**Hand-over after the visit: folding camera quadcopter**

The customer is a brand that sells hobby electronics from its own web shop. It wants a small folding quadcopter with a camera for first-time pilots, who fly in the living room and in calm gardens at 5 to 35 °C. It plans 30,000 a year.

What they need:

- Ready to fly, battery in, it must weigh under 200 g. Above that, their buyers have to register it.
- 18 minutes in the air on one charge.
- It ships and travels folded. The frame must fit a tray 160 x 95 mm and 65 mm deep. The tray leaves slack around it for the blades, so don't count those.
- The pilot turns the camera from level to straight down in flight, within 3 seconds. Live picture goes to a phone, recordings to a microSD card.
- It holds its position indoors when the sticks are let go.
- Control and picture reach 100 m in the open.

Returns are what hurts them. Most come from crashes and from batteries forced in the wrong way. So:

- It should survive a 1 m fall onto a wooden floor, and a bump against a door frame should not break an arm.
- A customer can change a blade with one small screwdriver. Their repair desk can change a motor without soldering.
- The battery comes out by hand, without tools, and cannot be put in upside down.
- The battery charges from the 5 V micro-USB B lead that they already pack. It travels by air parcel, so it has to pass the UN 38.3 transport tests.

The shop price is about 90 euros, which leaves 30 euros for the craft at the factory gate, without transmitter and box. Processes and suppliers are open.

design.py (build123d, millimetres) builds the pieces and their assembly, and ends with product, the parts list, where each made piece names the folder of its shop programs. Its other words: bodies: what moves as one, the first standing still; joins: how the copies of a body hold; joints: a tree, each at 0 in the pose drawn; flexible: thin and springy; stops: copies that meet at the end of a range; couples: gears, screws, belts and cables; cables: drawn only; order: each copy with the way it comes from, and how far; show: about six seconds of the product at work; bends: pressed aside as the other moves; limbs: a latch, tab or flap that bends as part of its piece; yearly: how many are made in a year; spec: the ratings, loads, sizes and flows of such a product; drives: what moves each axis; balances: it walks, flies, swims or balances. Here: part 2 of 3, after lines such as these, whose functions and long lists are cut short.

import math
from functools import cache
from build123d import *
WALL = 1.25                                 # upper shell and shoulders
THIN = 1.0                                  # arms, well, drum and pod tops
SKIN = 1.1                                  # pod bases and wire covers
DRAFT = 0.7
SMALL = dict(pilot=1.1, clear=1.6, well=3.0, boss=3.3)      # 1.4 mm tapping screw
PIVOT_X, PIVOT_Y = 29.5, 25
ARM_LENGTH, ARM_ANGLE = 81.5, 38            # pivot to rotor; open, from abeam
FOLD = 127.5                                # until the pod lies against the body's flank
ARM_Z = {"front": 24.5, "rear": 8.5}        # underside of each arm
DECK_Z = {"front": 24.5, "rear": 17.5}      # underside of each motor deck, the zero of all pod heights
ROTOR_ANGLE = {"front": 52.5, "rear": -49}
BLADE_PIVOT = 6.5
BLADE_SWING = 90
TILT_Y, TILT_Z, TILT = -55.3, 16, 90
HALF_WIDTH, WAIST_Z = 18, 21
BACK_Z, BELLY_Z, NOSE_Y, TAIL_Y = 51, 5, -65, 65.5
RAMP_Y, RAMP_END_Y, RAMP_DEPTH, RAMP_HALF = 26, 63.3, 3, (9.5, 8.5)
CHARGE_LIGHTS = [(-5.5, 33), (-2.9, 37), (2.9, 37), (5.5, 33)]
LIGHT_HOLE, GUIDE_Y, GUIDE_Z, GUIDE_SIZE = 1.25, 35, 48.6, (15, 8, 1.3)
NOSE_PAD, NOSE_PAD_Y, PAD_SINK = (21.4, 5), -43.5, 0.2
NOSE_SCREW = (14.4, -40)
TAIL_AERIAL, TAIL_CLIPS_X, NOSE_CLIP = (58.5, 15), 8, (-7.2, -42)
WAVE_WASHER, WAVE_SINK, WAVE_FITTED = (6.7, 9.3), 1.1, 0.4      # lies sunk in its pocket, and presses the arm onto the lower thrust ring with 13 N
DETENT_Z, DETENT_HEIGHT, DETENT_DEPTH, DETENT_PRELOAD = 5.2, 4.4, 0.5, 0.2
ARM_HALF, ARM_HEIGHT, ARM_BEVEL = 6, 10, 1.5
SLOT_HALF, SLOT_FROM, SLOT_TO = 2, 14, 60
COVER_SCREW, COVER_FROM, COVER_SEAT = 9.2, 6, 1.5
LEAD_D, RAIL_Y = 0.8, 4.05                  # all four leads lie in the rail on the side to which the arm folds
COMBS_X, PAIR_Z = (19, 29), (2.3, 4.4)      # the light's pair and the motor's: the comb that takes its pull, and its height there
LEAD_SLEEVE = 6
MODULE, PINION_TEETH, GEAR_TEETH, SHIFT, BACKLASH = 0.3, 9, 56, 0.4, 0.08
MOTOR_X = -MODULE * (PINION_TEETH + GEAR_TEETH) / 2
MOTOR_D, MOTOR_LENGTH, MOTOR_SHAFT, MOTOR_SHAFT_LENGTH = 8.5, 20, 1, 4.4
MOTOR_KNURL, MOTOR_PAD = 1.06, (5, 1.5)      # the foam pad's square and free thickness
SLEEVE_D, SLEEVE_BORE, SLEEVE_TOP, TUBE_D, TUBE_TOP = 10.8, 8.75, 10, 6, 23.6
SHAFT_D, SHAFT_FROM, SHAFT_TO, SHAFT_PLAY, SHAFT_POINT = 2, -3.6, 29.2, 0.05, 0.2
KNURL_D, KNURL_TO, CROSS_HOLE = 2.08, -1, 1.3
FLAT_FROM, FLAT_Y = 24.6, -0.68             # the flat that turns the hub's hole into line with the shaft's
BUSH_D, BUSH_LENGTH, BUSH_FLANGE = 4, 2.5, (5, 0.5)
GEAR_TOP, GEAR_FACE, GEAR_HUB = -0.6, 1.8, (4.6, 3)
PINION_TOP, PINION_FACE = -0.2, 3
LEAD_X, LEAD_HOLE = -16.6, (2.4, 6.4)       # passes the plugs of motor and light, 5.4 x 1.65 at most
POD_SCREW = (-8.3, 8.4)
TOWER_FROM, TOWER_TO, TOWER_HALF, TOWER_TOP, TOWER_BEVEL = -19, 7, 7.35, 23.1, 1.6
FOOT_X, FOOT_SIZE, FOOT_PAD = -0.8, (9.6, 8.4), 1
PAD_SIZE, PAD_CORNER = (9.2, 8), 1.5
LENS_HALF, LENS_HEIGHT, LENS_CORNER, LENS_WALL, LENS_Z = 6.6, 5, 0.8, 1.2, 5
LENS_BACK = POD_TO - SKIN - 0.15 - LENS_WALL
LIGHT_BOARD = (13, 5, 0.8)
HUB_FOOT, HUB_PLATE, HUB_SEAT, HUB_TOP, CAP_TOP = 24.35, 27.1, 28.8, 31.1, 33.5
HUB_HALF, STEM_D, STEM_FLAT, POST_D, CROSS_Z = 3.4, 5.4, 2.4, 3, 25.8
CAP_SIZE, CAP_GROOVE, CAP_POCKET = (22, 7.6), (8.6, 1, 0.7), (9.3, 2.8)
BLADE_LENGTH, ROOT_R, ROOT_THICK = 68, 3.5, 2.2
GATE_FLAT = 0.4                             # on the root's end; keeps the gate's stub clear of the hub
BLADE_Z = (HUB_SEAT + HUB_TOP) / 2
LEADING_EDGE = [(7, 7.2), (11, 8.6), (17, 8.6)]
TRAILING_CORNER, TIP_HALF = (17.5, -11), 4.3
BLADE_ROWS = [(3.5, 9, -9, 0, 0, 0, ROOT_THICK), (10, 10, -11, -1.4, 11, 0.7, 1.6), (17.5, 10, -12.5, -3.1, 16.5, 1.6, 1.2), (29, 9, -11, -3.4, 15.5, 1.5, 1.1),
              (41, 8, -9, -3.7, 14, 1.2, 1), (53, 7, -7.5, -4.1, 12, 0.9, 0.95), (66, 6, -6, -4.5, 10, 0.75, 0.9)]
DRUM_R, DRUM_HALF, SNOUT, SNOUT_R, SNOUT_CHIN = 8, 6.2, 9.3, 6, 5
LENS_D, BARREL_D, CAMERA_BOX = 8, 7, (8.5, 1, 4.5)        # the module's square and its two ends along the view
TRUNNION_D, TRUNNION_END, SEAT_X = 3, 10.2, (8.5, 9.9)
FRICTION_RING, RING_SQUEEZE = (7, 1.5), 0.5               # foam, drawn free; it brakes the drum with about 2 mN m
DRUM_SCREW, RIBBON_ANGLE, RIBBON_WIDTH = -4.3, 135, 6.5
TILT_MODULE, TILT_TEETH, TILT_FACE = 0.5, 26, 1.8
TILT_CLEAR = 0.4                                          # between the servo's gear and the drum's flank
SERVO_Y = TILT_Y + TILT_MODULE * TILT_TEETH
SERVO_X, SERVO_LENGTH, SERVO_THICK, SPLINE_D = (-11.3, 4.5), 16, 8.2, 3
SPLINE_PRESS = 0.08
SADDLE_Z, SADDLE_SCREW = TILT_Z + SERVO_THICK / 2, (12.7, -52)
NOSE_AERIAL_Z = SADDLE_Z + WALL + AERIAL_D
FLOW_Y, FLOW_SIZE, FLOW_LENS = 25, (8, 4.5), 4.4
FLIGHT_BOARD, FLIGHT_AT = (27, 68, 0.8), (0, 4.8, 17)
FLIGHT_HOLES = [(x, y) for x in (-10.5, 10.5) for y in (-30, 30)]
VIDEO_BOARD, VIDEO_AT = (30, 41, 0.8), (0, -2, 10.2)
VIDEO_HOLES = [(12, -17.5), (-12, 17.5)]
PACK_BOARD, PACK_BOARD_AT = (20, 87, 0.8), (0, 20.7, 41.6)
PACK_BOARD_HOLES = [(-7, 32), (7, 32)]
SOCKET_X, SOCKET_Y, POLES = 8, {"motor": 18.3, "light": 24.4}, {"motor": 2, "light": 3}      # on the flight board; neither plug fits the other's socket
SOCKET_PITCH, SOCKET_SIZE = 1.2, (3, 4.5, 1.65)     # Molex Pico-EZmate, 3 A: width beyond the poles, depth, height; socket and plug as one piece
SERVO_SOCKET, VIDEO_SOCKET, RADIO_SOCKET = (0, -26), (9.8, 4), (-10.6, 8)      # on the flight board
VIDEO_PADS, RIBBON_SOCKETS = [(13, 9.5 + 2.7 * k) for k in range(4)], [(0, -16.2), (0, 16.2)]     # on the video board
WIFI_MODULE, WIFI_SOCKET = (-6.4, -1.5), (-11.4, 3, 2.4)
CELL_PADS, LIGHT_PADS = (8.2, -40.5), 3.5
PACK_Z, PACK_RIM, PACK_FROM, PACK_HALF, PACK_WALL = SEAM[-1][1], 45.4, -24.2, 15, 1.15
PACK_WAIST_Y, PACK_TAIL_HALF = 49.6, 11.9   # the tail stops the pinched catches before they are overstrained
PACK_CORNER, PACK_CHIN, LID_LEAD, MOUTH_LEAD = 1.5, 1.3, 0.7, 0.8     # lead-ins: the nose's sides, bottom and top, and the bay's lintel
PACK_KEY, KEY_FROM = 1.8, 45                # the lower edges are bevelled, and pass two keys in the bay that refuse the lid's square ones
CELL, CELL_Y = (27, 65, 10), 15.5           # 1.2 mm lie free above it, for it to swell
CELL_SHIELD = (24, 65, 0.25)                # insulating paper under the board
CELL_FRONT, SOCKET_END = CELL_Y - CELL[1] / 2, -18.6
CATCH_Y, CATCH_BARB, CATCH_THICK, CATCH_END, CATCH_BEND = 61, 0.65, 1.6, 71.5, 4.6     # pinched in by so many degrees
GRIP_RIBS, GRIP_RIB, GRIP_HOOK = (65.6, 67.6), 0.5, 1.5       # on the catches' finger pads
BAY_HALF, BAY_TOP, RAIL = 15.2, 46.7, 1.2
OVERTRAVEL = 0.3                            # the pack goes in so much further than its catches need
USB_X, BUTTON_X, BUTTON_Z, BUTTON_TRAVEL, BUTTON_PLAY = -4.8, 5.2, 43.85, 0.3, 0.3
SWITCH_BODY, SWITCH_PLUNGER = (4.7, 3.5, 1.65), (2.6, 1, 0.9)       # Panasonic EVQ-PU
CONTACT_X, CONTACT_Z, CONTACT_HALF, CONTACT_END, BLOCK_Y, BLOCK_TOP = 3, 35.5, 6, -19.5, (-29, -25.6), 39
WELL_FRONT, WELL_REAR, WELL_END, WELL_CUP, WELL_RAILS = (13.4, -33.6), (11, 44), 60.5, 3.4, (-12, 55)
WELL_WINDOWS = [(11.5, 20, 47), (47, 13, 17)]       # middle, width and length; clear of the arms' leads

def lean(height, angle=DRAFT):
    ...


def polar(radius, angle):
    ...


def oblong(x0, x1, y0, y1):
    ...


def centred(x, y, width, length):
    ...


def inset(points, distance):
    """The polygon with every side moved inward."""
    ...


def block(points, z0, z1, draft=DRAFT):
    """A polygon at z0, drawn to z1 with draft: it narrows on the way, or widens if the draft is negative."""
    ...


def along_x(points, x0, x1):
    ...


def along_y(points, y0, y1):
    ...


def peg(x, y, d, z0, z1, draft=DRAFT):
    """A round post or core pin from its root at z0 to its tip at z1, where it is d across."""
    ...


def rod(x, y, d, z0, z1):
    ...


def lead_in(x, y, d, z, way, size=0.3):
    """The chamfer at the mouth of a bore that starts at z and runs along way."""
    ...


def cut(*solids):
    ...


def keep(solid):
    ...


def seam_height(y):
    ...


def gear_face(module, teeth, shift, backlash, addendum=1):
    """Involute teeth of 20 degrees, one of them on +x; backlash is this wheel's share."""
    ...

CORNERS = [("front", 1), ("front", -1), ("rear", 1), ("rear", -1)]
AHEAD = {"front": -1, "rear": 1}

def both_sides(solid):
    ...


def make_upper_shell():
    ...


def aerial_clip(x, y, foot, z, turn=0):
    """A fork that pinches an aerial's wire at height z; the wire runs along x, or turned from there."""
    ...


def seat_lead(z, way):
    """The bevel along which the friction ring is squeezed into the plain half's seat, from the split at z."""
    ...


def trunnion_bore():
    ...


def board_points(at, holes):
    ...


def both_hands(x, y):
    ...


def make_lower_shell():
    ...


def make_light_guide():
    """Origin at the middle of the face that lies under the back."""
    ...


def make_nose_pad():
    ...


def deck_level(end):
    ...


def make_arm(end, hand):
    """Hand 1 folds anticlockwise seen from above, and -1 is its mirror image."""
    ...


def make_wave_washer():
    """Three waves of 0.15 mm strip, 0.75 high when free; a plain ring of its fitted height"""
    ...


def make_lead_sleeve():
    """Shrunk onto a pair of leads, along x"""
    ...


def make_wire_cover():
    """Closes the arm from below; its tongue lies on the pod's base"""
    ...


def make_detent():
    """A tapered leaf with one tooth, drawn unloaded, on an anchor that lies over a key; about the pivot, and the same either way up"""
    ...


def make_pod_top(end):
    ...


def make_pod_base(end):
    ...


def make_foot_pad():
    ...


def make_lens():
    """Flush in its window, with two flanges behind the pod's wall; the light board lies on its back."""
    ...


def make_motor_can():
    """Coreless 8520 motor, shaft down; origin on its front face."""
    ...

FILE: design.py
@cache
def make_motor_rotor():
    with BuildPart() as rotor:
        add(rod(0, 0, MOTOR_SHAFT, -MOTOR_SHAFT_LENGTH, 5.95))
        add(rod(0, 0, MOTOR_KNURL, 0.6 - MOTOR_SHAFT_LENGTH, 2.6 - MOTOR_SHAFT_LENGTH))
    return rotor.part


@cache
def make_motor_pad():
    """Drawn free; the tower's roof squeezes it by a good quarter and keeps the motor on its seat."""
    side, thick = MOTOR_PAD
    with BuildPart() as pad:
        with BuildSketch():
            RectangleRounded(side, side, PAD_CORNER)
        extrude(amount=thick)
    return pad.part


@cache
def make_pinion():
    with BuildPart() as pinion:
        extrude(gear_face(MODULE, PINION_TEETH, SHIFT, BACKLASH / 4, 0.85), -PINION_FACE, dir=(0, 0, 1))
        cut(rod(0, 0, MOTOR_SHAFT, -PINION_FACE, 0), lead_in(0, 0, MOTOR_SHAFT, 0, -1, 0.15))
    return pinion.part


@cache
def make_main_gear():
    with BuildPart() as gear:
        extrude(gear_face(MODULE, GEAR_TEETH, -SHIFT, BACKLASH * 3 / 4).rotate(Axis.Z, 180 / GEAR_TEETH), -GEAR_FACE, dir=(0, 0, 1))
        cut(rod(0, 0, 13, -0.8, 0))
        add(rod(0, 0, GEAR_HUB[0], -GEAR_HUB[1], 0))
        cut(*[rod(*polar(4.4, 60 * k), 3, -GEAR_FACE, 0) for k in range(6)])
        cut(rod(0, 0, SHAFT_D, -GEAR_HUB[1], 0))
    return gear.part


@cache
def make_rotor_shaft():
    """Knurled under the wheel, cross-drilled for the hub's screw, hardened, and ground round and with its flat."""
    with BuildPart() as shaft:
        add(rod(0, 0, SHAFT_D - SHAFT_PLAY, SHAFT_FROM, SHAFT_TO))
        add(rod(0, 0, KNURL_D, SHAFT_FROM, KNURL_TO))
        chamfer([shaft.edges().filter_by(GeomType.CIRCLE).sort_by(Axis.Z)[k] for k in (0, -1)], SHAFT_POINT)
        cut(Solid.make_cylinder(CROSS_HOLE / 2, 4, Plane.XZ.offset(-2)).moved(Pos(0, 0, CROSS_Z)))
        cut(block(oblong(-SHAFT_D, SHAFT_D, -SHAFT_D, FLAT_Y), FLAT_FROM, SHAFT_TO, 0))
    return shaft.part


@cache
def make_bush():
    """Origin under the flange; the body points to -z."""
    with BuildPart() as bush:
        add([rod(0, 0, BUSH_D, -BUSH_LENGTH, 0), rod(0, 0, BUSH_FLANGE[0], 0, BUSH_FLANGE[1])])
        cut(rod(0, 0, SHAFT_D, -BUSH_LENGTH, BUSH_FLANGE[1]))
    return bush.part


# ---- Propellers
def cross_hole():
    return Solid.make_cylinder(0.5, 40, Plane.XZ.offset(-20)).moved(Pos(0, 0, CROSS_Z))


@cache
def make_hub():
    """Its bore has the shaft's flat and stops on the shaft's end, so that the cross screw finds its hole."""
    middle = BLADE_PIVOT - ROOT_R - 0.2
    with BuildPart() as hub:
        with BuildSketch(Plane.XY.offset(HUB_PLATE)):
            SlotCenterToCenter(2 * BLADE_PIVOT, 2 * HUB_HALF)
        extrude(amount=HUB_SEAT - HUB_PLATE, taper=1)
        add(peg(0, 0, STEM_D, HUB_PLATE, HUB_FOOT) - block(oblong(-3, 3, -4, -STEM_FLAT), HUB_FOOT, HUB_PLATE))
        add(block(centred(0, 0, 2 * middle - 0.3, 3.8), HUB_SEAT, HUB_TOP))
        add([block(centred(x, 0, 1.1, 2 * HUB_HALF - 0.2), HUB_SEAT, HUB_TOP) for x in (0.55 - middle, 0, middle - 0.55)])
        add([peg(s * BLADE_PIVOT, 0, POST_D - 0.05, HUB_SEAT, HUB_TOP) for s in (1, -1)])
        cut(*[rod(s * BLADE_PIVOT, 0, SMALL["pilot"], HUB_PLATE, HUB_TOP) for s in (1, -1)])
        flat = [(FLAT_Y - 0.4, FLAT_FROM + 0.1), (FLAT_Y - 0.04, FLAT_FROM + 0.5), (FLAT_Y - 0.01, SHAFT_TO), (-SHAFT_D, SHAFT_TO), (-SHAFT_D, FLAT_FROM + 0.1)]
        cut(peg(0, 0, SHAFT_D - 0.04, HUB_FOOT, SHAFT_TO, 0.55) - along_x(flat, -SHAFT_D, SHAFT_D), lead_in(0, 0, SHAFT_D, HUB_FOOT, 1, 0.2), cross_hole())
    return hub.part


@cache
def make_hub_cap():
    height = CAP_TOP - HUB_TOP
    with BuildPart() as cap:
        with BuildSketch():
            SlotOverall(*CAP_SIZE)
        extrude(amount=height)
        chamfer(cap.edges().group_by(Axis.Z)[-1], 0.4)
        with BuildSketch(Plane.XY.offset(height)):
            with GridLocations(0, 3.4, 1, 2):
                SlotOverall(*CAP_GROOVE[:2])
            with GridLocations(2 * CAP_POCKET[0], 0, 2, 1):
                SlotOverall(CAP_POCKET[1], CAP_GROOVE[1], 90)
        extrude(amount=-CAP_GROOVE[2], mode=Mode.SUBTRACT)
        with Locations(*[(s * BLADE_PIVOT, 0, height) for s in (1, -1)]):
            CounterBoreHole(SMALL["clear"] / 2, SMALL["well"] / 2, height - 1.15)
    return cap.part


def blade_line(row, lift):
    """The three poles of a parabola across the blade: its top (1), its middle (0) or its underside (-1)."""
    x, lead, trail, z, pitch, camber, thick = row
    slope, middle = math.tan(math.radians(pitch)), (lead + trail) / 2
    edge = thick if not camber else max(0.7 * thick, 0.7)
    ends = [(x, y, z + slope * (y - middle) + lift * edge / 2) for y in (trail, lead)]
    return [ends[0], (x, middle, z + 2 * camber + lift * (thick - edge / 2)), ends[1]]


@cache
def make_blade(hand):
    """About its pivot; hand 1 turns anticlockwise seen from above, and -1 is its mirror image."""
    def section(row):
        top, under = blade_line(row, 1), blade_line(row, -1)
        return Face(Wire([Edge.make_bezier(*top), Edge.make_line(top[2], under[2]), Edge.make_bezier(*under[::-1]), Edge.make_line(under[0], top[0])]))

    tip = BLADE_LENGTH - ROOT_R
    with BuildSketch(Plane.XY.offset(-10)) as plan:
        with BuildLine():
            ThreePointArc((0, -ROOT_R), (-ROOT_R, 0), (0, ROOT_R))
            Line((0, ROOT_R), (ROOT_R, ROOT_R))
            Spline((ROOT_R, ROOT_R), *LEADING_EDGE, tangents=[(0.6, 1), (1, -0.09)])
            Polyline(LEADING_EDGE[-1], (tip - 1.2, TIP_HALF), (tip, -TIP_HALF), TRAILING_CORNER, (ROOT_R, -ROOT_R), (0, -ROOT_R))
        make_face()
        fillet([v for v in plan.vertices() if v.X > tip - 2 or v.Y < TRAILING_CORNER[1] + 0.1], 1.5)
    with BuildPart() as blade:
        loft([section(row) for row in BLADE_ROWS])
        add(block(oblong(-ROOT_R - 1, BLADE_ROWS[0][0], BLADE_ROWS[0][2], BLADE_ROWS[0][1]), -ROOT_THICK / 2, ROOT_THICK / 2, 0))
        extrude(plan.sketch, 20, dir=(0, 0, 1), mode=Mode.INTERSECT)
        cut(rod(0, 0, POST_D + 0.2, -2, 2), block(oblong(-ROOT_R - 1, GATE_FLAT - ROOT_R, -ROOT_R, ROOT_R), -2, 2, 0))
        if hand < 0:
            mirror(about=Plane.XZ, mode=Mode.REPLACE)
    return blade.part


# ---- Nose camera: x along the view, y up, z along the tilt axis
def drum_form(wall=0):
    """One half of the drum with its snout, from the split at z = 0."""
    radius, chin = SNOUT_R - wall, SNOUT_CHIN - wall
    with BuildSketch(Plane.YZ) as face:
        Circle(radius)
        Rectangle(chin + 2, 2 * radius, align=(Align.MAX, Align.CENTER))
    with BuildPart() as form:
        extrude(face.sketch, SNOUT + 1)
        keep(block(oblong(-1, SNOUT - wall, -chin, radius + 1), 0, radius + 1))
        add(peg(0, 0, 2 * (DRUM_R - wall - lean(DRUM_HALF)), 0, DRUM_HALF - wall))
    return form.part


def view_bore(d, x0, x1):
    return Solid.make_cylinder(d / 2, x1 - x0, Plane.YZ.offset(x0))


def ribbon_gap():
    return block(centred(DRUM_R - 0.5, 0, 3, 1.2), -RIBBON_WIDTH / 2 - 0.2, RIBBON_WIDTH / 2 + 0.2, 0).rotate(Axis.Z, RIBBON_ANGLE)


def drum_well():
    return peg(DRUM_SCREW, 0, SMALL["well"], SEAT_X[0], THIN)


@cache
def make_drum_half(geared):
    size, back, front = CAMERA_BOX
    floor = DRUM_HALF - THIN
    with BuildPart() as half:
        add(drum_form())
        cut(drum_form(THIN))
        boss = 1.7 if geared else 2.5
        add(block(oblong(-DRUM_R + 0.7, DRUM_SCREW + boss, -boss, boss), floor + 0.5, 0))
        add(block(oblong(DRUM_SCREW, back - 0.05, -0.6, 0.6), floor + 0.5, 0))      # backs the module
        add(block(oblong(front + 0.05, front + 1.2, -DRUM_R, DRUM_R), floor + 0.3, 0) & drum_form(THIN / 2))
        add([block(oblong(back + 0.5, front - 0.5, *sorted((s * (size / 2 + 0.05), s * (size / 2 + 1.15)))), floor + 0.5, floor - 2.8, 0) for s in (1, -1)])
        add(block(oblong(back + 0.5, front - 0.5, -0.5, 0.5), floor + 0.5, size / 2 + 0.05, 0))
        cut(view_bore(BARREL_D + 0.1, front, front + 2), view_bore(LENS_D + 0.1, SNOUT - 2, SNOUT + 1), ribbon_gap())
        collar, gap = (TRUNNION_D + 1.6, 0.03) if geared else (FRICTION_RING[0], FRICTION_RING[1] - RING_SQUEEZE)
        add([rod(0, 0, collar, DRUM_HALF, SEAT_X[0] - gap), rod(0, 0, TRUNNION_D, DRUM_HALF, TRUNNION_END)])
        if geared:
            extrude(gear_face(TILT_MODULE, TILT_TEETH, 0, 0.05).moved(Pos(0, 0, DRUM_HALF)), TILT_FACE, dir=(0, 0, 1))
            cut(peg(DRUM_SCREW, 0, SMALL["pilot"], -0.5, 5))
            mirror(about=Plane.XY, mode=Mode.REPLACE)
        else:
            cut(drum_well(), rod(DRUM_SCREW, 0, SMALL["clear"], 0, 2))
    return half.part


@cache
def make_friction_ring():
    """Presses the drum against its other seat, and keeps it from rattling in the gears' play"""
    with BuildPart() as ring:
        with BuildSketch():
            Circle(FRICTION_RING[0] / 2)
            Circle(TRUNNION_D / 2, mode=Mode.SUBTRACT)
        extrude(amount=FRICTION_RING[1])
    return ring.part


@cache
def make_nose_camera():
    """Looks along z."""
    size, back, front = CAMERA_BOX
    with BuildPart() as camera:
        add(block(centred(0, 0, size, size), back, front, 0))
        add([rod(0, 0, BARREL_D, front, SNOUT - 3), rod(0, 0, LENS_D, SNOUT - 3, SNOUT - 0.2)])
        cut(Solid.make_cone(1.6, 3.2, 0.7, Plane.XY.offset(SNOUT - 0.85)))
        add(Solid.make_cone(1.5, 0.9, 0.4, Plane.XY.offset(SNOUT - 0.85)))
    return camera.part


def spline_form(d, z0, z1):
    """The servo's output, with two flats."""
    return rod(0, 0, d, z0, z1) & block(centred(0, 0, d + 1, d - 0.7), z0, z1, 0)


@cache
def make_servo_case():
    """Output along z, near one end of the body"""
    with BuildPart() as case:
        add(block(oblong(-SERVO_THICK / 2, SERVO_LENGTH - SERVO_THICK / 2, -SERVO_THICK / 2, SERVO_THICK / 2), *SERVO_X, 0))
        cut(rod(0, 0, SPLINE_D + 0.06, SERVO_X[1] - 3, SERVO_X[1]))
    return case.part


@cache
def make_servo_output():
    with BuildPart() as output:
        add([rod(0, 0, SPLINE_D, SERVO_X[1] - 2.95, SERVO_X[1] + 0.9), spline_form(SPLINE_D, SERVO_X[1] + 0.9, DRUM_HALF + TILT_FACE)])
    return output.part


@cache
def make_servo_gear():
    """Pressed onto the output's flats, up to their shoulder"""
    with BuildPart() as gear:
        extrude(gear_face(TILT_MODULE, TILT_TEETH, 0, 0.05).moved(Pos(0, 0, TILT_CLEAR) * Rot(0, 0, 180 / TILT_TEETH)), TILT_FACE - TILT_CLEAR, dir=(0, 0, 1))
        add(rod(0, 0, SPLINE_D + 2, SERVO_X[1] + 0.9 - DRUM_HALF, TILT_CLEAR))
        cut(spline_form(SPLINE_D - SPLINE_PRESS, -3, 3), lead_in(0, 0, SPLINE_D - 0.5, SERVO_X[1] + 0.9 - DRUM_HALF, 1))
    return gear.part


@cache
def make_saddle():
    """Caps the drum's two trunnions, holds the servo in its cradle and its gear on the output, and carries the radio's aerial"""
    x, y = SADDLE_SCREW
    front, back = SERVO_Y - SERVO_THICK / 2, SERVO_Y - SERVO_THICK / 2 + SERVO_LENGTH
    side = [(SEAT_X[0], TILT_Y - 3.5), (x - 1.5, TILT_Y - 3.5), (x + 2.2, y - 2), (x + 2.2, y + 2), (10.7, y + 6), (10.7, back - 0.5)]
    outline = side + [(-a, b) for a, b in side[::-1]] + [(-SEAT_X[0], front + 2), (SERVO_X[1], front + 2), (SERVO_X[1], SERVO_Y + 7.8), (SEAT_X[0], SERVO_Y + 7.8)]
    with BuildPart() as saddle:
        add(both_sides(block(oblong(*SEAT_X, TILT_Y - 3.5, TILT_Y + 3.5), SADDLE_Z, TILT_Z)))
        cut(seat_lead(TILT_Z, 1), trunnion_bore())
        add(block(outline, SADDLE_Z, SADDLE_Z + WALL, 0))
        add(block(oblong(SERVO_X[1] + 0.05, SERVO_X[1] + WALL, SERVO_Y + 7.8, back - 0.5), SADDLE_Z, SADDLE_Z - 2.5))
        add(block(oblong(DRUM_HALF + TILT_FACE + 0.25, SEAT_X[1], SERVO_Y - 1.5, SERVO_Y + 1.5), SADDLE_Z + WALL, TILT_Z - 1))
        add(aerial_clip(*NOSE_CLIP, SADDLE_Z + WALL, NOSE_AERIAL_Z, 90))
        cut(*[rod(*at, SMALL["clear"], SADDLE_Z, SADDLE_Z + 2) for at in both_hands(x, y)])
    return saddle.part


@cache
def make_flow_camera():
    """Looks down; origin on the face that lies on the belly"""
    with BuildPart() as camera:
        Box(FLOW_SIZE[0], FLOW_SIZE[0], FLOW_SIZE[1], align=(Align.CENTER, Align.CENTER, Align.MIN))
        add(rod(0, 0, FLOW_LENS, -0.9, 0))
    return camera.part


# ---- Boards
def bare_board(size, holes, corner=1.5):
    with BuildPart() as board:
        with BuildSketch():
            RectangleRounded(*size[:2], corner)
            if holes:
                with Locations(*holes):
                    Circle(SMALL["clear"] / 2, mode=Mode.SUBTRACT)
        extrude(amount=size[2])
    return board.part


@cache
def make_flight_board():
    return bare_board(FLIGHT_BOARD, FLIGHT_HOLES)


@cache
def make_video_board():
    return bare_board(VIDEO_BOARD, VIDEO_HOLES)


@cache
def make_battery_board():
    return bare_board(PACK_BOARD, PACK_BOARD_HOLES, 1)


@cache
def make_light_board():
    return bare_board(LIGHT_BOARD, [], 0.5)


@cache
def make_socket(use):
    """With its plug; the leads leave toward -y, and pole 1 lies at -x."""
    beside, depth, height = SOCKET_SIZE
    with BuildPart() as socket:
        Box(beside + SOCKET_PITCH * (POLES[use] - 1), depth, height, align=(Align.CENTER, Align.CENTER, Align.MIN))
    return socket.part


# ---- Battery
def pack_outline():
    side = [(PACK_HALF - PACK_CORNER, PACK_FROM), (PACK_HALF, PACK_FROM + PACK_CORNER), (PACK_HALF, PACK_WAIST_Y), (PACK_TAIL_HALF, PACK_WAIST_Y), (PACK_TAIL_HALF, TAIL_Y)]
    return side + [(-x, y) for x, y in side[::-1]]


def pack_bevels(wall=0):
    """The key bevels along the lower edges and the lead-in under the nose; with wall, what they take from the room inside."""
    slant, foot = wall * math.sqrt(2), PACK_Z - 1
    key, chin = PACK_KEY + slant + 2, PACK_CHIN + slant + 2
    x, y = PACK_HALF + 1, PACK_FROM - 1
    return [*both_sides(along_y([(x, foot), (x, foot + key), (x - key, foot)], y, CATCH_END)), along_x([(y, foot), (y + chin, foot), (y, foot + chin)], -x, x)]


def pack_room():
    return block(inset(pack_outline(), PACK_WALL), PACK_RIM, PACK_Z + PACK_WALL, 0.6) - pack_bevels(SKIN)


def pack_notches():
    """For the two blades, the micro-USB B plug and the button."""
    board_top = PACK_BOARD_AT[2] + PACK_BOARD[2]
    slots = [block(centred(s * CONTACT_X, PACK_FROM, 1.7, 3.2), PACK_RIM + 1, CONTACT_Z - 2.6) for s in (1, -1)]
    return [*slots, block(centred(USB_X, TAIL_Y, 8.6, 3), PACK_RIM + 1, board_top - 0.4), block(centred(BUTTON_X, TAIL_Y, 4.5, 3), PACK_RIM + 1, board_top + 0.1)]


@cache
def make_battery_case():
    inside, floor = PACK_HALF - CATCH_THICK, PACK_Z + PACK_WALL
    grip = [(PACK_HALF + out, y + along) for y in GRIP_RIBS for out, along in ((0, -0.8), (GRIP_RIB, -0.2), (GRIP_RIB, 0.3), (0, 0.6))]
    hook = [(PACK_HALF, CATCH_END - 1.9), (PACK_HALF + GRIP_HOOK, CATCH_END - 1.2), (PACK_HALF + GRIP_HOOK, CATCH_END)]
    catch = [(inside, PACK_WAIST_Y - 0.5), (PACK_HALF, PACK_WAIST_Y - 0.5), (PACK_HALF, CATCH_Y - 3.4), (BAY_HALF + CATCH_BARB, CATCH_Y - 0.9), (BAY_HALF + CATCH_BARB, CATCH_Y - 0.25),
             (PACK_HALF, CATCH_Y - 0.25), *grip, *hook, (inside, CATCH_END)]
    posts = board_points(PACK_BOARD_AT, PACK_BOARD_HOLES)
    with BuildPart() as case:
        add([block(pack_outline(), PACK_RIM, PACK_Z, 0.6), *both_sides(block(catch, PACK_RIM, PACK_Z + PACK_KEY + 0.2, 0.6))])
        cut(pack_room(), *pack_notches(), *pack_bevels())
        add([peg(*at, SMALL["boss"], floor, PACK_BOARD_AT[2]) for at in posts])
        add(block(oblong(-CONTACT_HALF - 1.4, CONTACT_HALF + 1.4, PACK_FROM + 0.4, CELL_FRONT - 0.2), floor, PACK_BOARD_AT[2], 0.6)
            - block(oblong(-CONTACT_HALF - 0.05, CONTACT_HALF + 0.05, PACK_FROM, SOCKET_END + 0.05), floor, PACK_RIM, -0.6))
        add(block(oblong(-0.7, 0.7, TAIL_Y - 6, TAIL_Y - 0.4), floor, PACK_BOARD_AT[2], 0.6))
        cut(*[peg(*at, SMALL["pilot"], PACK_BOARD_AT[2] + 1, PACK_BOARD_AT[2] - 5.5) for at in posts])
    return case.part


@cache
def make_battery_lid():
    """Its tab closes the finger ramp in the back."""
    top = PACK_RIM + THIN
    with BuildPart() as lid:
        add(block(pack_outline(), PACK_RIM, top, 0))
        chamfer([edge for edge in lid.edges().group_by(Axis.Z)[-1] if edge.center().Y < PACK_FROM + PACK_CORNER], LID_LEAD)
        add(block(oblong(0.2 - RAMP_HALF[1], RAMP_HALF[1] - 0.2, RAMP_END_Y + OVERTRAVEL + 0.1, TAIL_Y - 0.1), top, BACK_Z))
        edge = PACK_HALF - PACK_WALL - 0.1
        add(both_sides(block(oblong(edge - THIN, edge, PACK_FROM + PACK_WALL + PACK_CORNER, PACK_WAIST_Y - PACK_WALL - 0.1), PACK_RIM, PACK_RIM - 1.5, 0)))
        cut(*[rod(*at, 1.8, PACK_RIM, top) for at in CHARGE_LIGHTS])
    return lid.part


@cache
def make_button():
    """Pressed along -z; origin on the flange's outer face"""
    with BuildPart() as button:
        Box(6, 2.6, 1, align=(Align.CENTER, Align.CENTER, Align.MAX))
        with BuildSketch():
            RectangleRounded(4, 2.3, 0.6)
        extrude(amount=BUTTON_PLAY + PACK_WALL + 0.65)
    return button.part


@cache
def make_switch_body():
    """Side-push tact switch, pressed along -z; origin on the plunger's tip"""
    (width, depth, height), (key, reach, thick) = SWITCH_BODY, SWITCH_PLUNGER
    with BuildPart() as body:
        add(block(centred(0, 0, width, height), -reach - depth, -reach, 0))
        cut(block(centred(0, 0, key + 0.1, thick + 0.1), -2 * reach - BUTTON_TRAVEL, 0, 0))
    return body.part


@cache
def make_switch_plunger():
    key, reach, thick = SWITCH_PLUNGER
    with BuildPart() as plunger:
        add(block(centred(0, 0, key, thick), -2 * reach, 0, 0))
    return plunger.part


@cache
def make_cell():
    with BuildPart() as cell:
        Box(*CELL, align=(Align.CENTER, Align.CENTER, Align.MIN))
        fillet(cell.edges().filter_by(Axis.Y), 2)
    return cell.part


@cache
def make_cell_shield():
    with BuildPart() as shield:
        with BuildSketch():
            RectangleRounded(*CELL_SHIELD[:2], PAD_CORNER)
        extrude(amount=CELL_SHIELD[2])
    return shield.part


def contact_blades(play=0, deeper=0):
    return [along_y(centred(s * CONTACT_X, CONTACT_Z, 0.6 + play, 4 + play), BLOCK_Y[1], CONTACT_END + deeper) for s in (1, -1)]


@cache
def make_battery_socket():
    with BuildPart() as socket:
        add(block(oblong(-CONTACT_HALF, CONTACT_HALF, PACK_FROM + PACK_WALL + 0.2, SOCKET_END), PACK_Z + PACK_WALL, PACK_BOARD_AT[2], 0))
        chamfer(socket.edges().filter_by(Axis.X).group_by(Axis.Z)[0], 0.7)
        cut(*contact_blades(0.02, OVERTRAVEL + 0.1))
    return socket.part


@cache
def make_contact_block():
    """A tall header, soldered into the flight board with the other parts; the well's collar takes the pack's push."""
    with BuildPart() as plug:
        add(block(oblong(-CONTACT_HALF, CONTACT_HALF, *BLOCK_Y), FLIGHT_AT[2] + FLIGHT_BOARD[2], BLOCK_TOP, 0))
        chamfer(plug.edges().group_by(Axis.Z)[-1], 0.6)
        add(contact_blades())
    return plug.part


def well_cups():
    return [rod(*at, SMALL["well"], PACK_Z - WELL_CUP + THIN, PACK_Z + 1) for at in both_hands(*WELL_REAR)]


@cache
def make_battery_well():
    """The floor between the leads and the pack, with its rails, its keys and the contact block's collar"""
    x, y = WELL_FRONT
    floor, outer, (start, _) = PACK_Z - THIN, BAY_HALF + RAIL, WELL_RAILS
    side = [(x + 2, y - 2.2), (x + 2, y + 2.2), (x, y + 4), (x, start - 2), (outer, start), (outer, WELL_END)]
    toe, high = PACK_HALF - PACK_KEY + 0.4, PACK_KEY - 0.2
    with BuildPart() as well:
        add(block(side + [(-a, b) for a, b in side[::-1]], floor, PACK_Z))
        add(both_sides(block(oblong(BAY_HALF, outer, *WELL_RAILS), floor, PACK_Z + 3.5)))
        add(both_sides(along_y([(toe, PACK_Z), (outer - 0.2, PACK_Z), (outer - 0.25, PACK_Z + high), (toe + high, PACK_Z + high)], KEY_FROM, WELL_END - 0.1)))
        add(block(oblong(-CONTACT_HALF - RAIL, CONTACT_HALF + RAIL, BLOCK_Y[0] - RAIL, PACK_FROM - OVERTRAVEL), PACK_Z, PACK_Z + 2.9))
        cut(block(oblong(-CONTACT_HALF - 0.1, CONTACT_HALF + 0.1, BLOCK_Y[0] - 0.1, BLOCK_Y[1] + 0.1), floor, BLOCK_TOP, -DRAFT))
        cut(block(oblong(-CONTACT_X - 0.7, CONTACT_X + 0.7, BLOCK_Y[1], CONTACT_END + 0.4), floor, BLOCK_TOP, -DRAFT))
        add([rod(*at, SMALL["well"] + 2 * THIN, PACK_Z - WELL_CUP, floor) for at in both_hands(*WELL_REAR)])
        cut(*well_cups(), *[rod(*at, SMALL["clear"], floor - WELL_CUP, PACK_Z) for at in both_hands(x, y) + both_hands(*WELL_REAR)])
        with BuildSketch(Plane.XY.offset(floor)):
            for middle, *size in WELL_WINDOWS:
                with Locations((0, middle)):
                    RectangleRounded(*size, 3)
        extrude(amount=THIN, mode=Mode.SUBTRACT)
    return well.part


@cache
def make_screw(d, length):
    """Pan-head tapping screw with a cross recess."""
    head, height, point = 0.95 * d, 0.83 * d, 0.8 * d
    with BuildPart() as screw:
        with BuildSketch(Plane.XZ):
            Polygon((0, -length), (0.1 * d, -length), (d / 2, point - length), (d / 2, 0), (head, 0), (head, 0.58 * height), (0.68 * head, height), (0, height), align=None)
        revolve()
        cut(*[block(centred(0, 0, *size), height, 0.45 * height, 0) for size in ((d, 0.22 * d), (0.22 * d, d))])
    return screw.part


# ---- Places
FLIP = Rot(180, 0, 0)
DRUM_AT = Plane((0, TILT_Y, TILT_Z), x_dir=(0, -1, 0), z_dir=(-1, 0, 0)).location
SERVO_AT = Plane((0, SERVO_Y, TILT_Z), x_dir=(0, 1, 0), z_dir=(1, 0, 0)).location
BUTTON_AT = Plane((BUTTON_X, TAIL_Y - PACK_WALL - BUTTON_PLAY, BUTTON_Z), x_dir=(-1, 0, 0), z_dir=(0, 1, 0)).location
SWITCH_AT = BUTTON_AT * Pos(0, PACK_BOARD_AT[2] + PACK_BOARD[2] + SWITCH_BODY[2] / 2 - BUTTON_Z, -1)
LIGHT_AT = Plane((LENS_BACK - LIGHT_BOARD[2], 0, LENS_Z), x_dir=(0, 1, 0), z_dir=(1, 0, 0)).location


def heading(angle, side):
    return angle if side > 0 else 180 - angle


def arm_at(end, side):
    return Pos(side * PIVOT_X, AHEAD[end] * PIVOT_Y, ARM_Z[end]) * Rot(0, 0, heading(AHEAD[end] * ARM_ANGLE, side))


def pod_at(end, side):
    return arm_at(end, side) * Pos(ARM_LENGTH, 0, deck_level(end))


def rotor_at(end, side):
    return Pos(pod_at(end, side).position) * Rot(0, 0, heading(ROTOR_ANGLE[end], side))


def spin(end, side):
    """The rotor's way round, 1 for anticlockwise seen from above; its arm folds the other way."""
    return AHEAD[end] * side


def blade_at(end, side, turn):
    return rotor_at(end, side) * Rot(0, 0, turn) * Pos(BLADE_PIVOT, 0, BLADE_Z)

def detent_at(end, side):
    turned = Rot(180 * (end == "rear"), 180 * (side < 0), 0)
    return Pos(side * PIVOT_X, AHEAD[end] * PIVOT_Y, ARM_Z[end] + DETENT_Z + DETENT_HEIGHT / 2) * turned


def socket_at(use, end, side):
    return Pos(FLIGHT_AT) * Pos(side * SOCKET_X, AHEAD[end] * SOCKET_Y[use], FLIGHT_BOARD[2]) * Rot(0, 0, 90 * side)


FRONT, REAR = CORNERS[:2], CORNERS[2:]

if __name__ == "__main__":
    assembly = Compound(children=[
        Location() * make_lower_shell(),  # Lower shell-1
        Location() * make_upper_shell(),  # Upper shell-1
        Pos(0, GUIDE_Y, GUIDE_Z) * make_light_guide(),  # Light guide-1
        Pos(0, NOSE_PAD_Y, 0) * make_nose_pad(),  # Nose pad-1
        arm_at("front", 1) * make_arm("front", 1),  # Front left arm-1
        arm_at("front", -1) * make_arm("front", -1),  # Front right arm-1
        arm_at("rear", 1) * make_arm("rear", -1),  # Rear left arm-1
        arm_at("rear", -1) * make_arm("rear", 1),  # Rear right arm-1
        *[arm_at(*c) * Pos(x + WALL + 0.2, -spin(*c) * RAIL_Y, z) * make_lead_sleeve() for c in CORNERS for x, z in zip(COMBS_X, PAIR_Z)],  # Lead sleeve
        *[arm_at(*c) * make_wire_cover() for c in CORNERS],  # Wire cover
        *[detent_at(*c) * make_detent() for c in CORNERS],  # Detent spring
        *[arm_at(*c) * Pos(0, 0, ARM_HEIGHT - WAVE_SINK) * make_wave_washer() for c in CORNERS],  # Wave washer
        *[pod_at(*c) * make_pod_top("front") for c in FRONT],  # Front pod top
        *[pod_at(*c) * make_pod_top("rear") for c in REAR],  # Rear pod top
        *[pod_at(*c) * make_pod_base("front") for c in FRONT],  # Front pod base
        *[pod_at(*c) * make_pod_base("rear") for c in REAR],  # Rear pod base
        *[pod_at(*c) * Pos(FOOT_X, 0, -DECK_Z["rear"]) * make_foot_pad() for c in REAR],  # Foot pad
        *[pod_at(*c) * Pos(0, 0, LENS_Z) * make_lens() for c in FRONT],  # Front lens
        *[pod_at(*c) * Pos(0, 0, LENS_Z) * make_lens() for c in REAR],  # Rear lens
        *[pod_at(*c) * LIGHT_AT * make_light_board() for c in FRONT],  # Front light board
        *[pod_at(*c) * LIGHT_AT * make_light_board() for c in REAR],  # Rear light board
        *[pod_at(*c) * Pos(MOTOR_X, 0, THIN) * make_motor_can() for c in CORNERS],  # Motor can
        *[pod_at(*c) * Pos(MOTOR_X, 0, THIN) * make_motor_rotor() for c in CORNERS],  # Motor rotor
        *[pod_at(*c) * Pos(MOTOR_X, 0, (THIN + MOTOR_LENGTH + TOWER_TOP - THIN - MOTOR_PAD[1]) / 2) * make_motor_pad() for c in CORNERS],  # Motor pad
        *[pod_at(*c) * Pos(MOTOR_X, 0, PINION_TOP) * make_pinion() for c in CORNERS],  # Pinion
        *[pod_at(*c) * Pos(0, 0, GEAR_TOP) * make_main_gear() for c in CORNERS],  # Main gear
        *[rotor_at(*c) * make_rotor_shaft() for c in CORNERS],  # Rotor shaft
        *[pod_at(*c) * at * make_bush() for c in CORNERS for at in (FLIP, Pos(0, 0, TUBE_TOP))],  # Bush
        *[rotor_at(*c) * make_hub() for c in CORNERS],  # Hub
        *[rotor_at(*c) * Pos(0, 0, HUB_TOP) * make_hub_cap() for c in CORNERS],  # Hub cap
        *[blade_at(*c, turn) * make_blade(-1) for c in CORNERS if spin(*c) < 0 for turn in (0, 180)],  # Clockwise blade
        *[blade_at(*c, turn) * make_blade(1) for c in CORNERS if spin(*c) > 0 for turn in (0, 180)],  # Anticlockwise blade
        DRUM_AT * make_drum_half(False),  # Drum half-1
        DRUM_AT * make_drum_half(True),  # Geared drum half-1
        DRUM_AT * Pos(0, 0, SEAT_X[0] - FRICTION_RING[1] + RING_SQUEEZE / 2) * make_friction_ring(),  # Friction ring-1
        DRUM_AT * Rot(0, 90, 0) * make_nose_camera(),  # Nose camera-1
        SERVO_AT * make_servo_case(),  # Servo case-1
        SERVO_AT * make_servo_output(),  # Servo output-1
        SERVO_AT * Pos(0, 0, DRUM_HALF) * make_servo_gear(),  # Servo gear-1
        Location() * make_saddle(),  # Camera saddle-1
        Pos(0, FLOW_Y, BELLY_Z + WALL) * make_flow_camera(),  # Flow camera-1
        Pos(VIDEO_AT) * make_video_board(),  # Video board-1
        Pos(FLIGHT_AT) * make_flight_board(),  # Flight board-1
        *[socket_at("motor", *c) * make_socket("motor") for c in CORNERS],  # Arm socket
        *[socket_at("light", *c) * make_socket("light") for c in CORNERS],  # Light socket
        Location() * make_battery_well(),  # Battery well-1
        Location() * make_contact_block(),  # Contact block-1
        Location() * make_battery_case(),  # Battery case-1
        Location() * make_battery_lid(),  # Battery lid-1
        Pos(0, CELL_Y, PACK_Z + PACK_WALL) * make_cell(),  # Cell-1
        Pos(PACK_BOARD_AT) * make_battery_board(),  # Battery board-1
        Pos(0, CELL_Y, PACK_BOARD_AT[2] - CELL_SHIELD[2]) * make_cell_shield(),  # Cell shield-1
        Location() * make_battery_socket(),  # Battery socket-1
        BUTTON_AT * make_button(),  # Power button-1
        SWITCH_AT * make_switch_body(),  # Switch body-1
        SWITCH_AT * make_switch_plunger(),  # Switch plunger-1
        *[Pos(side * PIVOT_X, AHEAD[end] * PIVOT_Y, ARM_Z[end] + ARM_HEIGHT / 2 - WALL) * FLIP * make_screw(1.7, 6) for end, side in CORNERS],  # Pivot screw
        *[Pos(*at, seam_height(at[1]) - WALL) * FLIP * make_screw(1.7, 6) for at in both_hands(*NOSE_SCREW)],  # Shell screw
        *[pod_at(*c) * Pos(POD_SCREW[0], s * POD_SCREW[1], -THIN) * FLIP * make_screw(1.4, 6) for c in CORNERS for s in (1, -1)],  # Pod screw
        *[arm_at(*c) * Pos(COVER_SCREW, 0, COVER_SEAT) * FLIP * make_screw(1.4, 4) for c in CORNERS],  # Cover screw
        *[rotor_at(*c) * Pos(s * BLADE_PIVOT, 0, HUB_TOP + 1.15) * make_screw(1.4, 5) for c in CORNERS for s in (1, -1)],  # Blade screw
        *[rotor_at(*c) * Pos(0, -STEM_FLAT, CROSS_Z) * Rot(90, 0, 0) * make_screw(1.2, 5) for c in CORNERS],  # Hub screw
        DRUM_AT * Pos(DRUM_SCREW, 0, THIN) * make_screw(1.4, 5),  # Drum screw-1
        *[Pos(*at, SADDLE_Z + WALL) * make_screw(1.4, 5) for at in both_hands(*SADDLE_SCREW)],  # Saddle screw
        *[Pos(*at, VIDEO_AT[2] + VIDEO_BOARD[2]) * make_screw(1.4, 4) for at in board_points(VIDEO_AT, VIDEO_HOLES)],  # Video board screw
        *[Pos(*at, FLIGHT_AT[2] + FLIGHT_BOARD[2]) * make_screw(1.4, 5) for at in board_points(FLIGHT_AT, FLIGHT_HOLES)],  # Flight board screw
        *[Pos(*at, z) * make_screw(1.4, 5) for point, z in ((WELL_FRONT, PACK_Z), (WELL_REAR, PACK_Z - WELL_CUP + THIN)) for at in both_hands(*point)],  # Well screw
        *[Pos(*at, PACK_BOARD_AT[2] + PACK_BOARD[2]) * make_screw(1.4, 5) for at in board_points(PACK_BOARD_AT, PACK_BOARD_HOLES)],  # Battery board screw
    ])


# ---- The product
NAMES = ["front left", "front right", "rear left", "rear right"]
RATIO = GEAR_TEETH / PINION_TEETH
STOW_ROTOR, STOW_BLADE = {"front": -28, "rear": -148}, 80      # the rear blades trail outward until the arms have crossed
UP, DOWN = [0, 0, 1], [0, 0, -1]


def copies(name, *numbers):
    return [f"{name}-{n}" for n in numbers]


def point(place, *at):
    return [round(v, 2) for v in (place * Pos(*at)).position]


def way(place, *along):
    return [round(v, 3) for v in (place * Pos(*along)).position - place.position]


def put(what, direction=None, travel=30, **more):
    return {"put": [what] if isinstance(what, str) else what, **({"from": list(direction), "travel": travel} if direction else {}), **more}


def corner_copies(k):
    """The copies at one of the four corners."""
    end, side = CORNERS[k]
    own, n, second = end.capitalize(), k % 2 + 1, k // 2
    blade = "Clockwise blade" if spin(end, side) < 0 else "Anticlockwise blade"
    found = {"arm": f"{NAMES[k].capitalize()} arm-1"} | {part: f"{own} {part}-{n}" for part in ("pod top", "pod base", "lens", "light board")}
    found |= {part: f"{part}-{k + 1}" for part in ("Wire cover", "Cover screw", "Detent spring", "Wave washer", "Motor can", "Motor rotor", "Motor pad", "Pinion", "Main gear", "Rotor shaft", "Hub", "Hub cap", "Hub screw")}
    found |= {part: copies(part, 2 * k + 1, 2 * k + 2) for part in ("Bush", "Lead sleeve", "Pod screw", "Blade screw")}
    return found | {"blades": copies(blade, 2 * second + 1, 2 * second + 2), "pad": copies("Foot pad", n) * second}


def stowed(*corners):
    """Blades swung in beside the arm, as they are before it folds."""
    return {f"{NAMES[k]} {joint}": value for k in corners for joint, value in (("rotor", STOW_ROTOR[CORNERS[k][0]]), ("blade a", -STOW_BLADE), ("blade b", STOW_BLADE))}


bodies, joints, joins, stops, couples, drives, bends, arm_steps, propeller_steps = {"frame": []}, [], [], [], [], [], [], [], []
for k, (end, side) in enumerate(CORNERS):
    c, name, turn, pod, rotor = corner_copies(k), NAMES[k], spin(end, side), pod_at(end, side), rotor_at(end, side)
    bodies[f"{name} arm"] = [c[p] for p in ("arm", "pod top", "pod base", "lens", "light board", "Wire cover", "Cover screw", "Wave washer", "Motor can", "Motor pad")] + c["Bush"] + c["Lead sleeve"] + c["Pod screw"] + c["pad"]
    bodies[f"{name} motor"] = [c["Motor rotor"], c["Pinion"]]
    bodies[f"{name} rotor"] = [c[p] for p in ("Rotor shaft", "Main gear", "Hub", "Hub cap", "Hub screw")] + c["Blade screw"]
    first = stowed(k) if end == "front" else stowed(k - 2, k) | {f"{NAMES[k - 2]} fold": FOLD}
    joints += [{"name": f"{name} fold", "type": "hinge", "on": "frame", "moves": f"{name} arm", "at": point(arm_at(end, side), 0, 0, ARM_HEIGHT / 2), "axis": [0, 0, -turn], "range": [0, FOLD],
                "after": first, "lifted": True, "holds_by": [c["Detent spring"], c["arm"]]},
               {"name": f"{name} rotor", "type": "hinge", "on": f"{name} arm", "moves": f"{name} rotor", "at": point(pod, 0, 0, TUBE_TOP / 2), "axis": [0, 0, turn]},
               {"name": f"{name} motor", "type": "hinge", "on": f"{name} arm", "moves": f"{name} motor", "at": point(pod, MOTOR_X, 0, 3), "axis": [0, 0, turn]}]
    for letter, blade, angle in zip("ab", c["blades"], (0, 180)):
        bodies[f"{name} blade {letter}"] = [blade]
        joints.append({"name": f"{name} blade {letter}", "type": "hinge", "on": f"{name} rotor", "moves": f"{name} blade {letter}", "at": point(blade_at(end, side, angle), 0, 0, 0),
                       "axis": [0, 0, turn], "range": [-BLADE_SWING, BLADE_SWING], "holds_by": "load"})
    stops += [{"joint": f"{name} fold", "at": at, "between": [c[part], shell]} for at, part, shell in ((0, "arm", "Upper shell-1"), (FOLD, "pod top", "Lower shell-1"))]
    bends.append([c["Detent spring"], c["arm"]])
    couples.append({"follows": f"{name} motor", "drive": f"{name} rotor", "ratio": -RATIO, "between": [c["Pinion"], c["Main gear"]]})
    # 0.56 mN m an ampere and 0.41 ohm, through 56:9 at 90 %: 2 A rated; 1.85 A and 5,300 rpm in the hover; 3 A and 6,700 rpm on 3.7 V, which lifts 1.6 times the weight
    drives.append({"joint": f"{name} rotor", "by": [c["Motor can"], c["Motor rotor"]], "rated": 0.0063, "peak": 0.0094, "speed": 40200, "brake": False})
    # The glue of the motor and foot pads is their own adhesive film
    joins += [[c["Motor can"], c["arm"], "press"], [c["Pinion"], c["Motor rotor"], "press"], [c["Main gear"], c["Rotor shaft"], "press"], *[[bush, c["arm"], "press"] for bush in c["Bush"]],
              [c["Motor pad"], c["Motor can"], "glue"], [c["light board"], c["lens"], "glue"], *[[pad, c["pod base"], "glue"] for pad in c["pad"]],
              *[[f"{use} socket-{k + 1}", "Flight board-1", "solder"] for use in ("Arm", "Light")]]
    # Motor and light each come with their own pair, sleeve and plug. The plugs drop through the arm's roof, and the pairs are laid into the open rail from below.
    arm_steps += [{"group": f"{name} motor", "steps": [put([c["Motor can"], c["Motor rotor"]]), put(c["Pinion"], DOWN, 8)]},
                  {"group": f"{name} shaft", "steps": [put(c["Rotor shaft"]), put(c["Main gear"], DOWN, 8)]},
                  {"group": f"{name} light", "steps": [put(c["lens"]), put(c["light board"], way(pod, -1, 0, 0), 6)]},
                  {"group": f"{name} cowl", "steps": [put(c["pod top"]), put(f"@{name} light", DOWN, 10)]},
                  {"group": f"{name} arm", "steps": [
                      put(c["arm"]), put(c["Bush"][0], DOWN, 15), put(c["Bush"][1], UP, 8), put(f"@{name} motor", UP), put(f"@{name} shaft", DOWN, 45),
                      put(c["Motor pad"], UP, 5), put(f"@{name} cowl", UP, 35), put(c["Lead sleeve"][1], DOWN, 8), put(c["Lead sleeve"][0], DOWN, 8),
                      put(c["Wire cover"], DOWN, 8), put(c["Cover screw"], DOWN, 10), put(c["pod base"], DOWN, 20), put(c["Pod screw"], DOWN, 25), *[put(pad, DOWN, 5) for pad in c["pad"]]]},
                  put(f"@{name} arm", UP, 60), put(c["Detent spring"], UP, 40)]
    propeller_steps += [{"group": f"{name} propeller", "steps": [put(c["Hub"]), put(c["blades"], UP, 10), put(c["Hub cap"], UP, 8), put(c["Blade screw"], UP, 10)]},
                        put(f"@{name} propeller", UP, 20), put(c["Hub screw"], way(rotor, 0, -1, 0), 10)]

bodies |= {"camera": ["Drum half-1", "Geared drum half-1", "Nose camera-1", "Drum screw-1", "Friction ring-1"], "servo": ["Servo output-1", "Servo gear-1"], "button": ["Power button-1", "Switch plunger-1"],
           "pack": ["Battery case-1", "Battery lid-1", "Cell-1", "Cell shield-1", "Battery board-1", "Battery socket-1", "Switch body-1", *copies("Battery board screw", 1, 2)]}
limbs = [{"name": f"{name} catch", "of": "Battery case-1", "at": [s * (PACK_HALF - CATCH_THICK / 2), PACK_WAIST_Y, PACK_Z], "axis": [0, 0, s], "range": [0, CATCH_BEND],
          "box": [[x, y, z] for x, y, z in zip(sorted((s * (PACK_TAIL_HALF + 1), s * HALF_WIDTH)), (PACK_WAIST_Y + 0.1, CATCH_END + 1), (PACK_Z - 1, PACK_RIM + 1))]}
         for name, s in (("left", 1), ("right", -1))]
joints += [{"name": "camera tilt", "type": "hinge", "on": "frame", "moves": "camera", "at": [0, TILT_Y, TILT_Z], "axis": [1, 0, 0], "range": [0, TILT]},
           {"name": "servo", "type": "hinge", "on": "frame", "moves": "servo", "at": [SERVO_X[1], SERVO_Y, TILT_Z], "axis": [1, 0, 0]},
           {"name": "pack", "type": "slide", "on": "frame", "moves": "pack", "at": [0, CELL_Y, PACK_Z], "axis": [0, 1, 0], "range": [-OVERTRAVEL, 95], "comes_out": True,
            "after": {limb["name"]: CATCH_BEND for limb in limbs}, "holds_by": ["Battery case-1", "Upper shell-1"]},
           # The switch's dome returns the button, which has BUTTON_PLAY of its own beyond the plunger's travel
           {"name": "power button", "type": "slide", "on": "pack", "moves": "button", "at": point(BUTTON_AT, 0, 0, 0), "axis": [0, -1, 0], "range": [0, BUTTON_TRAVEL], "holds_by": "hand"}]
stops.append({"joint": "pack", "at": -OVERTRAVEL, "between": ["Battery case-1", "Battery well-1"]})
couples.append({"follows": "servo", "drive": "camera tilt", "ratio": -1, "between": ["Servo gear-1", "Geared drum half-1"]})
drives.append({"joint": "camera tilt", "by": ["Servo case-1", "Servo output-1"], "rated": 0.006, "peak": 0.015, "speed": 45, "brake": False})
joins += [["Nose pad-1", "Lower shell-1", "glue"], ["Flow camera-1", "Lower shell-1", "glue"], ["Light guide-1", "Upper shell-1", "glue"],
          ["Servo gear-1", "Servo output-1", "press"], ["Contact block-1", "Flight board-1", "solder"],
          ["Battery socket-1", "Battery board-1", "solder"], ["Switch body-1", "Battery board-1", "solder"],
          ["Cell-1", "Battery case-1", "glue"], ["Cell shield-1", "Battery board-1", "glue"],       # adhesive tape
          ["Battery lid-1", "Battery case-1", "weld"]]      # ultrasonic; the bead that melts away is not drawn

# Both flat cables and the Wi-Fi aerial are plugged while the video board lies open; all other leads, before the well covers the flight board.
order = [put("Lower shell-1"), put("Flow camera-1", UP, 40), put("Video board-1", UP, 40), put(copies("Video board screw", 1, 2), UP, 40),
         {"group": "drum", "steps": [put("Geared drum half-1"), put("Nose camera-1", [-1, 0, 0], 15), put("Drum half-1", [-1, 0, 0], 15), put("Drum screw-1", [-1, 0, 0], 20),
                                     put("Friction ring-1", [-1, 0, 0], 6)]},
         put("@drum", UP, 40, turn={"at": [0, TILT_Y, TILT_Z], "axis": [1, 0, 0], "angle": TILT}),
         {"group": "servo", "steps": [put(["Servo case-1", "Servo output-1"]), put("Servo gear-1", [1, 0, 0], 6)]},
         put("@servo", path=[[2.4, 0, 0], [0, 0, 30]]), put("Camera saddle-1", UP, 25), put(copies("Saddle screw", 1, 2), UP, 25),
         {"group": "flight board", "steps": [put("Flight board-1"), put([*copies("Arm socket", 1, 2, 3, 4), *copies("Light socket", 1, 2, 3, 4), "Contact block-1"], UP, 5)]},
         put("@flight board", UP, 30), put(copies("Flight board screw", 1, 2, 3, 4), UP, 30),
         *arm_steps,
         put("Battery well-1", UP, 20), put(copies("Well screw", 1, 2, 3, 4), UP, 15), put(copies("Wave washer", 1, 2, 3, 4), UP, 40),
         {"group": "top", "steps": [put("Upper shell-1"), put("Light guide-1", DOWN, 45)]},
         put("@top", UP, 45), put(copies("Pivot screw", 1, 2, 3, 4) + copies("Shell screw", 1, 2), DOWN, 35), put("Nose pad-1", DOWN, 8),
         *propeller_steps,
         {"group": "pack board", "steps": [put("Battery board-1"), put("Battery socket-1", DOWN, 8), put("Cell shield-1", DOWN, 8), put(["Switch body-1", "Switch plunger-1"], UP, 8)]},
         {"group": "pack", "steps": [put("Battery case-1"), put("Cell-1", UP, 20), put("@pack board", UP, 20), put(copies("Battery board screw", 1, 2), UP, 10), put("Power button-1", UP, 8), put("Battery lid-1", UP, 8)]},
         put("@pack", [0, 1, 0], 95)]

# ---- Cables
# Cell rail: 3.7 V (3.0 to 4.2), 6.5 A in the hover and 12.5 A at the peak; from the cell through the pack's 15 A fuse, its two protection switches and
#   its power switch, which the power key turns off (this is the stop, beside the transmitter's key), and the contact block's blades to the flight board's planes.
#   With 40 milliohms in the pack, full throttle lifts 1.5 times the weight at 4.1 V, 1.3 times at 3.7 V and 1.1 times at 3.3 V, where the craft lands itself.
# 2.8 V, 0.05 A: regulator on the flight board (from 2.85 V), for controller, inertial sensor, barometer and radio, which all work down to 2.4 V.
# 3.3 V, 0.45 A: step-up converter (from 2 V) and regulator on the video board, fed by the four-core lead that also carries the serial link; 2.8 V and 1.5 V for the cameras from it.
# Rotor motors, 1.85 A each in the hover and 3 A at the peak: switches Q1 to Q4 with flywheel diodes, 3 A sockets J1 to J4, a 0.8 mm pair in each arm.
#   The controller reads a shunt under each switch, limits the current to 3 A and cuts a blocked motor, which would draw 9 A.
# Arm lights, 12 mA each: switch Q5, sockets J11 to J14 with plus on pole 1, a second pair in each arm.
# Tilt servo, 0.15 A, with its own driver and potentiometer: socket J7, three 0.6 mm cores.
# Nose and flow cameras: the video board's J6 and J7, a flat cable each.
# Radio and Wi-Fi: a coaxial lead each, bared for its last quarter wave; the radio's stands upright in the nose, the Wi-Fi's lies across the tail, 105 mm away.
# The plugs of servo, video lead and aerials are not drawn, and the leads end on their sockets' pins
def lead(d, colour, *corners):
    """Straight runs between corners, each a body and a point, with bends of a little over three diameters; from one body to the next the lead lies free."""
    owners, points = [body for body, _ in corners], [Vector(*at) for _, at in corners]
    runs = [(b - a).normalized() for a, b in zip(points, points[1:])]
    through = [(owners[0], points[0], runs[0])]
    for body, onward, at, before, after in zip(owners[1:], owners[2:], points[1:], runs, runs[1:]):
        back = 3.05 * d * math.tan(math.radians(before.get_angle(after)) / 2)
        through.append((body, at - before * back, before))
        if back > 0.01 and body == onward:
            through.append((body, at + after * back, after))
    through.append((owners[-1], points[-1], runs[-1]))
    return {"d": d, "finish": f"{colour} rubber", "through": [[body, *[[round(v, 3) for v in vector] for vector in vectors]] for body, *vectors in through]}


def fixed(*points):
    return [("frame", at) for at in points]


def arm_lead(end, side, use, pole):
    """The plus (1) or minus (-1) lead of a motor or a light. All four pass the hub on the side to which the arm folds, away from the heel:
    folding lets them bow into the hollow of the lug, and opening draws them straight again."""
    body, arm, pod, hand = f"{NAMES[CORNERS.index((end, side))]} arm", arm_at(end, side), pod_at(end, side), -spin(end, side)
    motor = use == "motor"
    if motor:
        in_pod = [(MOTOR_X - MOTOR_D / 2, -pole * 0.5, MOTOR_LENGTH), (LEAD_X, -pole * 0.5, MOTOR_LENGTH)]
    else:
        x, y, z = point(LIGHT_AT, -pole * LIGHT_PADS, 0, 0)     # the light board's plus lies at its -x
        in_pod = [(x, y, z), (4.5, y, z), (-4, -pole * 5.2, 12), (-14, -pole * 5.2, 12), (LEAD_X, -pole * 1.6, 12)]
    upper = pole * hand < 0
    z, low = PAIR_Z[motor] + LEAD_D * (upper - 0.5), 1.7 + 0.85 * (2 * motor + upper)
    in_rail = [(SLOT_TO, RAIL_Y, z + 1.1), (COMBS_X[1] + LEAD_SLEEVE + 3, RAIL_Y, z), (COMBS_X[0] - 1, RAIL_Y, z), (SLOT_FROM - 1, RAIL_Y, low), (5, 4.4, low), (-0.5, 4.4, low)]
    in_arm = [(ARM_LENGTH + LEAD_X, in_pod[-1][1], z + 1.1), *[(x, hand * y, height) for x, y, height in in_rail]]
    plug_x, plug_y, plug_z = point(socket_at(use, end, side), -pole * SOCKET_PITCH * (POLES[use] - 1) / 2, -SOCKET_SIZE[1] / 2, SOCKET_SIZE[2] / 2)
    rearward = pole * side < 0
    lane = AHEAD[end] * (PIVOT_Y - 3.6) + 0.85 * (2 * motor + rearward - 1.5)
    height, edge = ARM_Z[end] + 2.8, FLIGHT_BOARD[0] / 2
    if end == "front":
        riser = [(edge + 2.1, lane, height), (edge, plug_y, plug_z)]
    elif motor:
        riser = [(edge + 1.05, lane, height), (edge + 1.05, plug_y, plug_z)]
    else:
        crest = plug_z + 6.3 - 0.9 * rearward
        riser = [(edge + 1.05, lane, height), (edge + 1.05, lane, crest), (edge, plug_y, crest), (edge, plug_y, plug_z)]
    colours = (("red", "blue") if hand > 0 else ("white", "black")) if motor else ("yellow", "green")
    return lead(LEAD_D, colours[pole < 0], *[(body, point(pod, *at)) for at in in_pod], *[(body, point(arm, *at)) for at in in_arm],
                *fixed(*[(side * x, y, z) for x, y, z in [(PIVOT_X - 9.5, lane, height), *riser]], (plug_x, plug_y, plug_z)))


FLIGHT_TOP, VIDEO_TOP = FLIGHT_AT[2] + FLIGHT_BOARD[2], VIDEO_AT[2] + VIDEO_BOARD[2]
(_, SERVO_PLUG_Y), (LINK_X, LINK_Y), RADIO_AT = board_points(FLIGHT_AT, [SERVO_SOCKET, VIDEO_SOCKET, RADIO_SOCKET])
WIFI_AT, (_, NOSE_RIBBON_Y), (_, FLOW_RIBBON_Y) = board_points(VIDEO_AT, [WIFI_SOCKET[:2], *RIBBON_SOCKETS])
SERVO_BACK, TAB_Y, RIBBON_Z = SERVO_Y - SERVO_THICK / 2 + SERVO_LENGTH, PACK_BOARD_AT[1] + CELL_PADS[1], VIDEO_TOP + 1

cables = [arm_lead(*corner, use, pole) for corner in CORNERS for use in POLES for pole in (1, -1)]
for s, colour in ((1, "red"), (-1, "black")):
    cables.append(lead(0.9, colour, *[("pack", (s * CELL_PADS[0], y, z)) for y, z in ((CELL_FRONT, CONTACT_Z), (TAB_Y, CONTACT_Z), (TAB_Y, PACK_BOARD_AT[2]))]) | {"finish": "tin"})
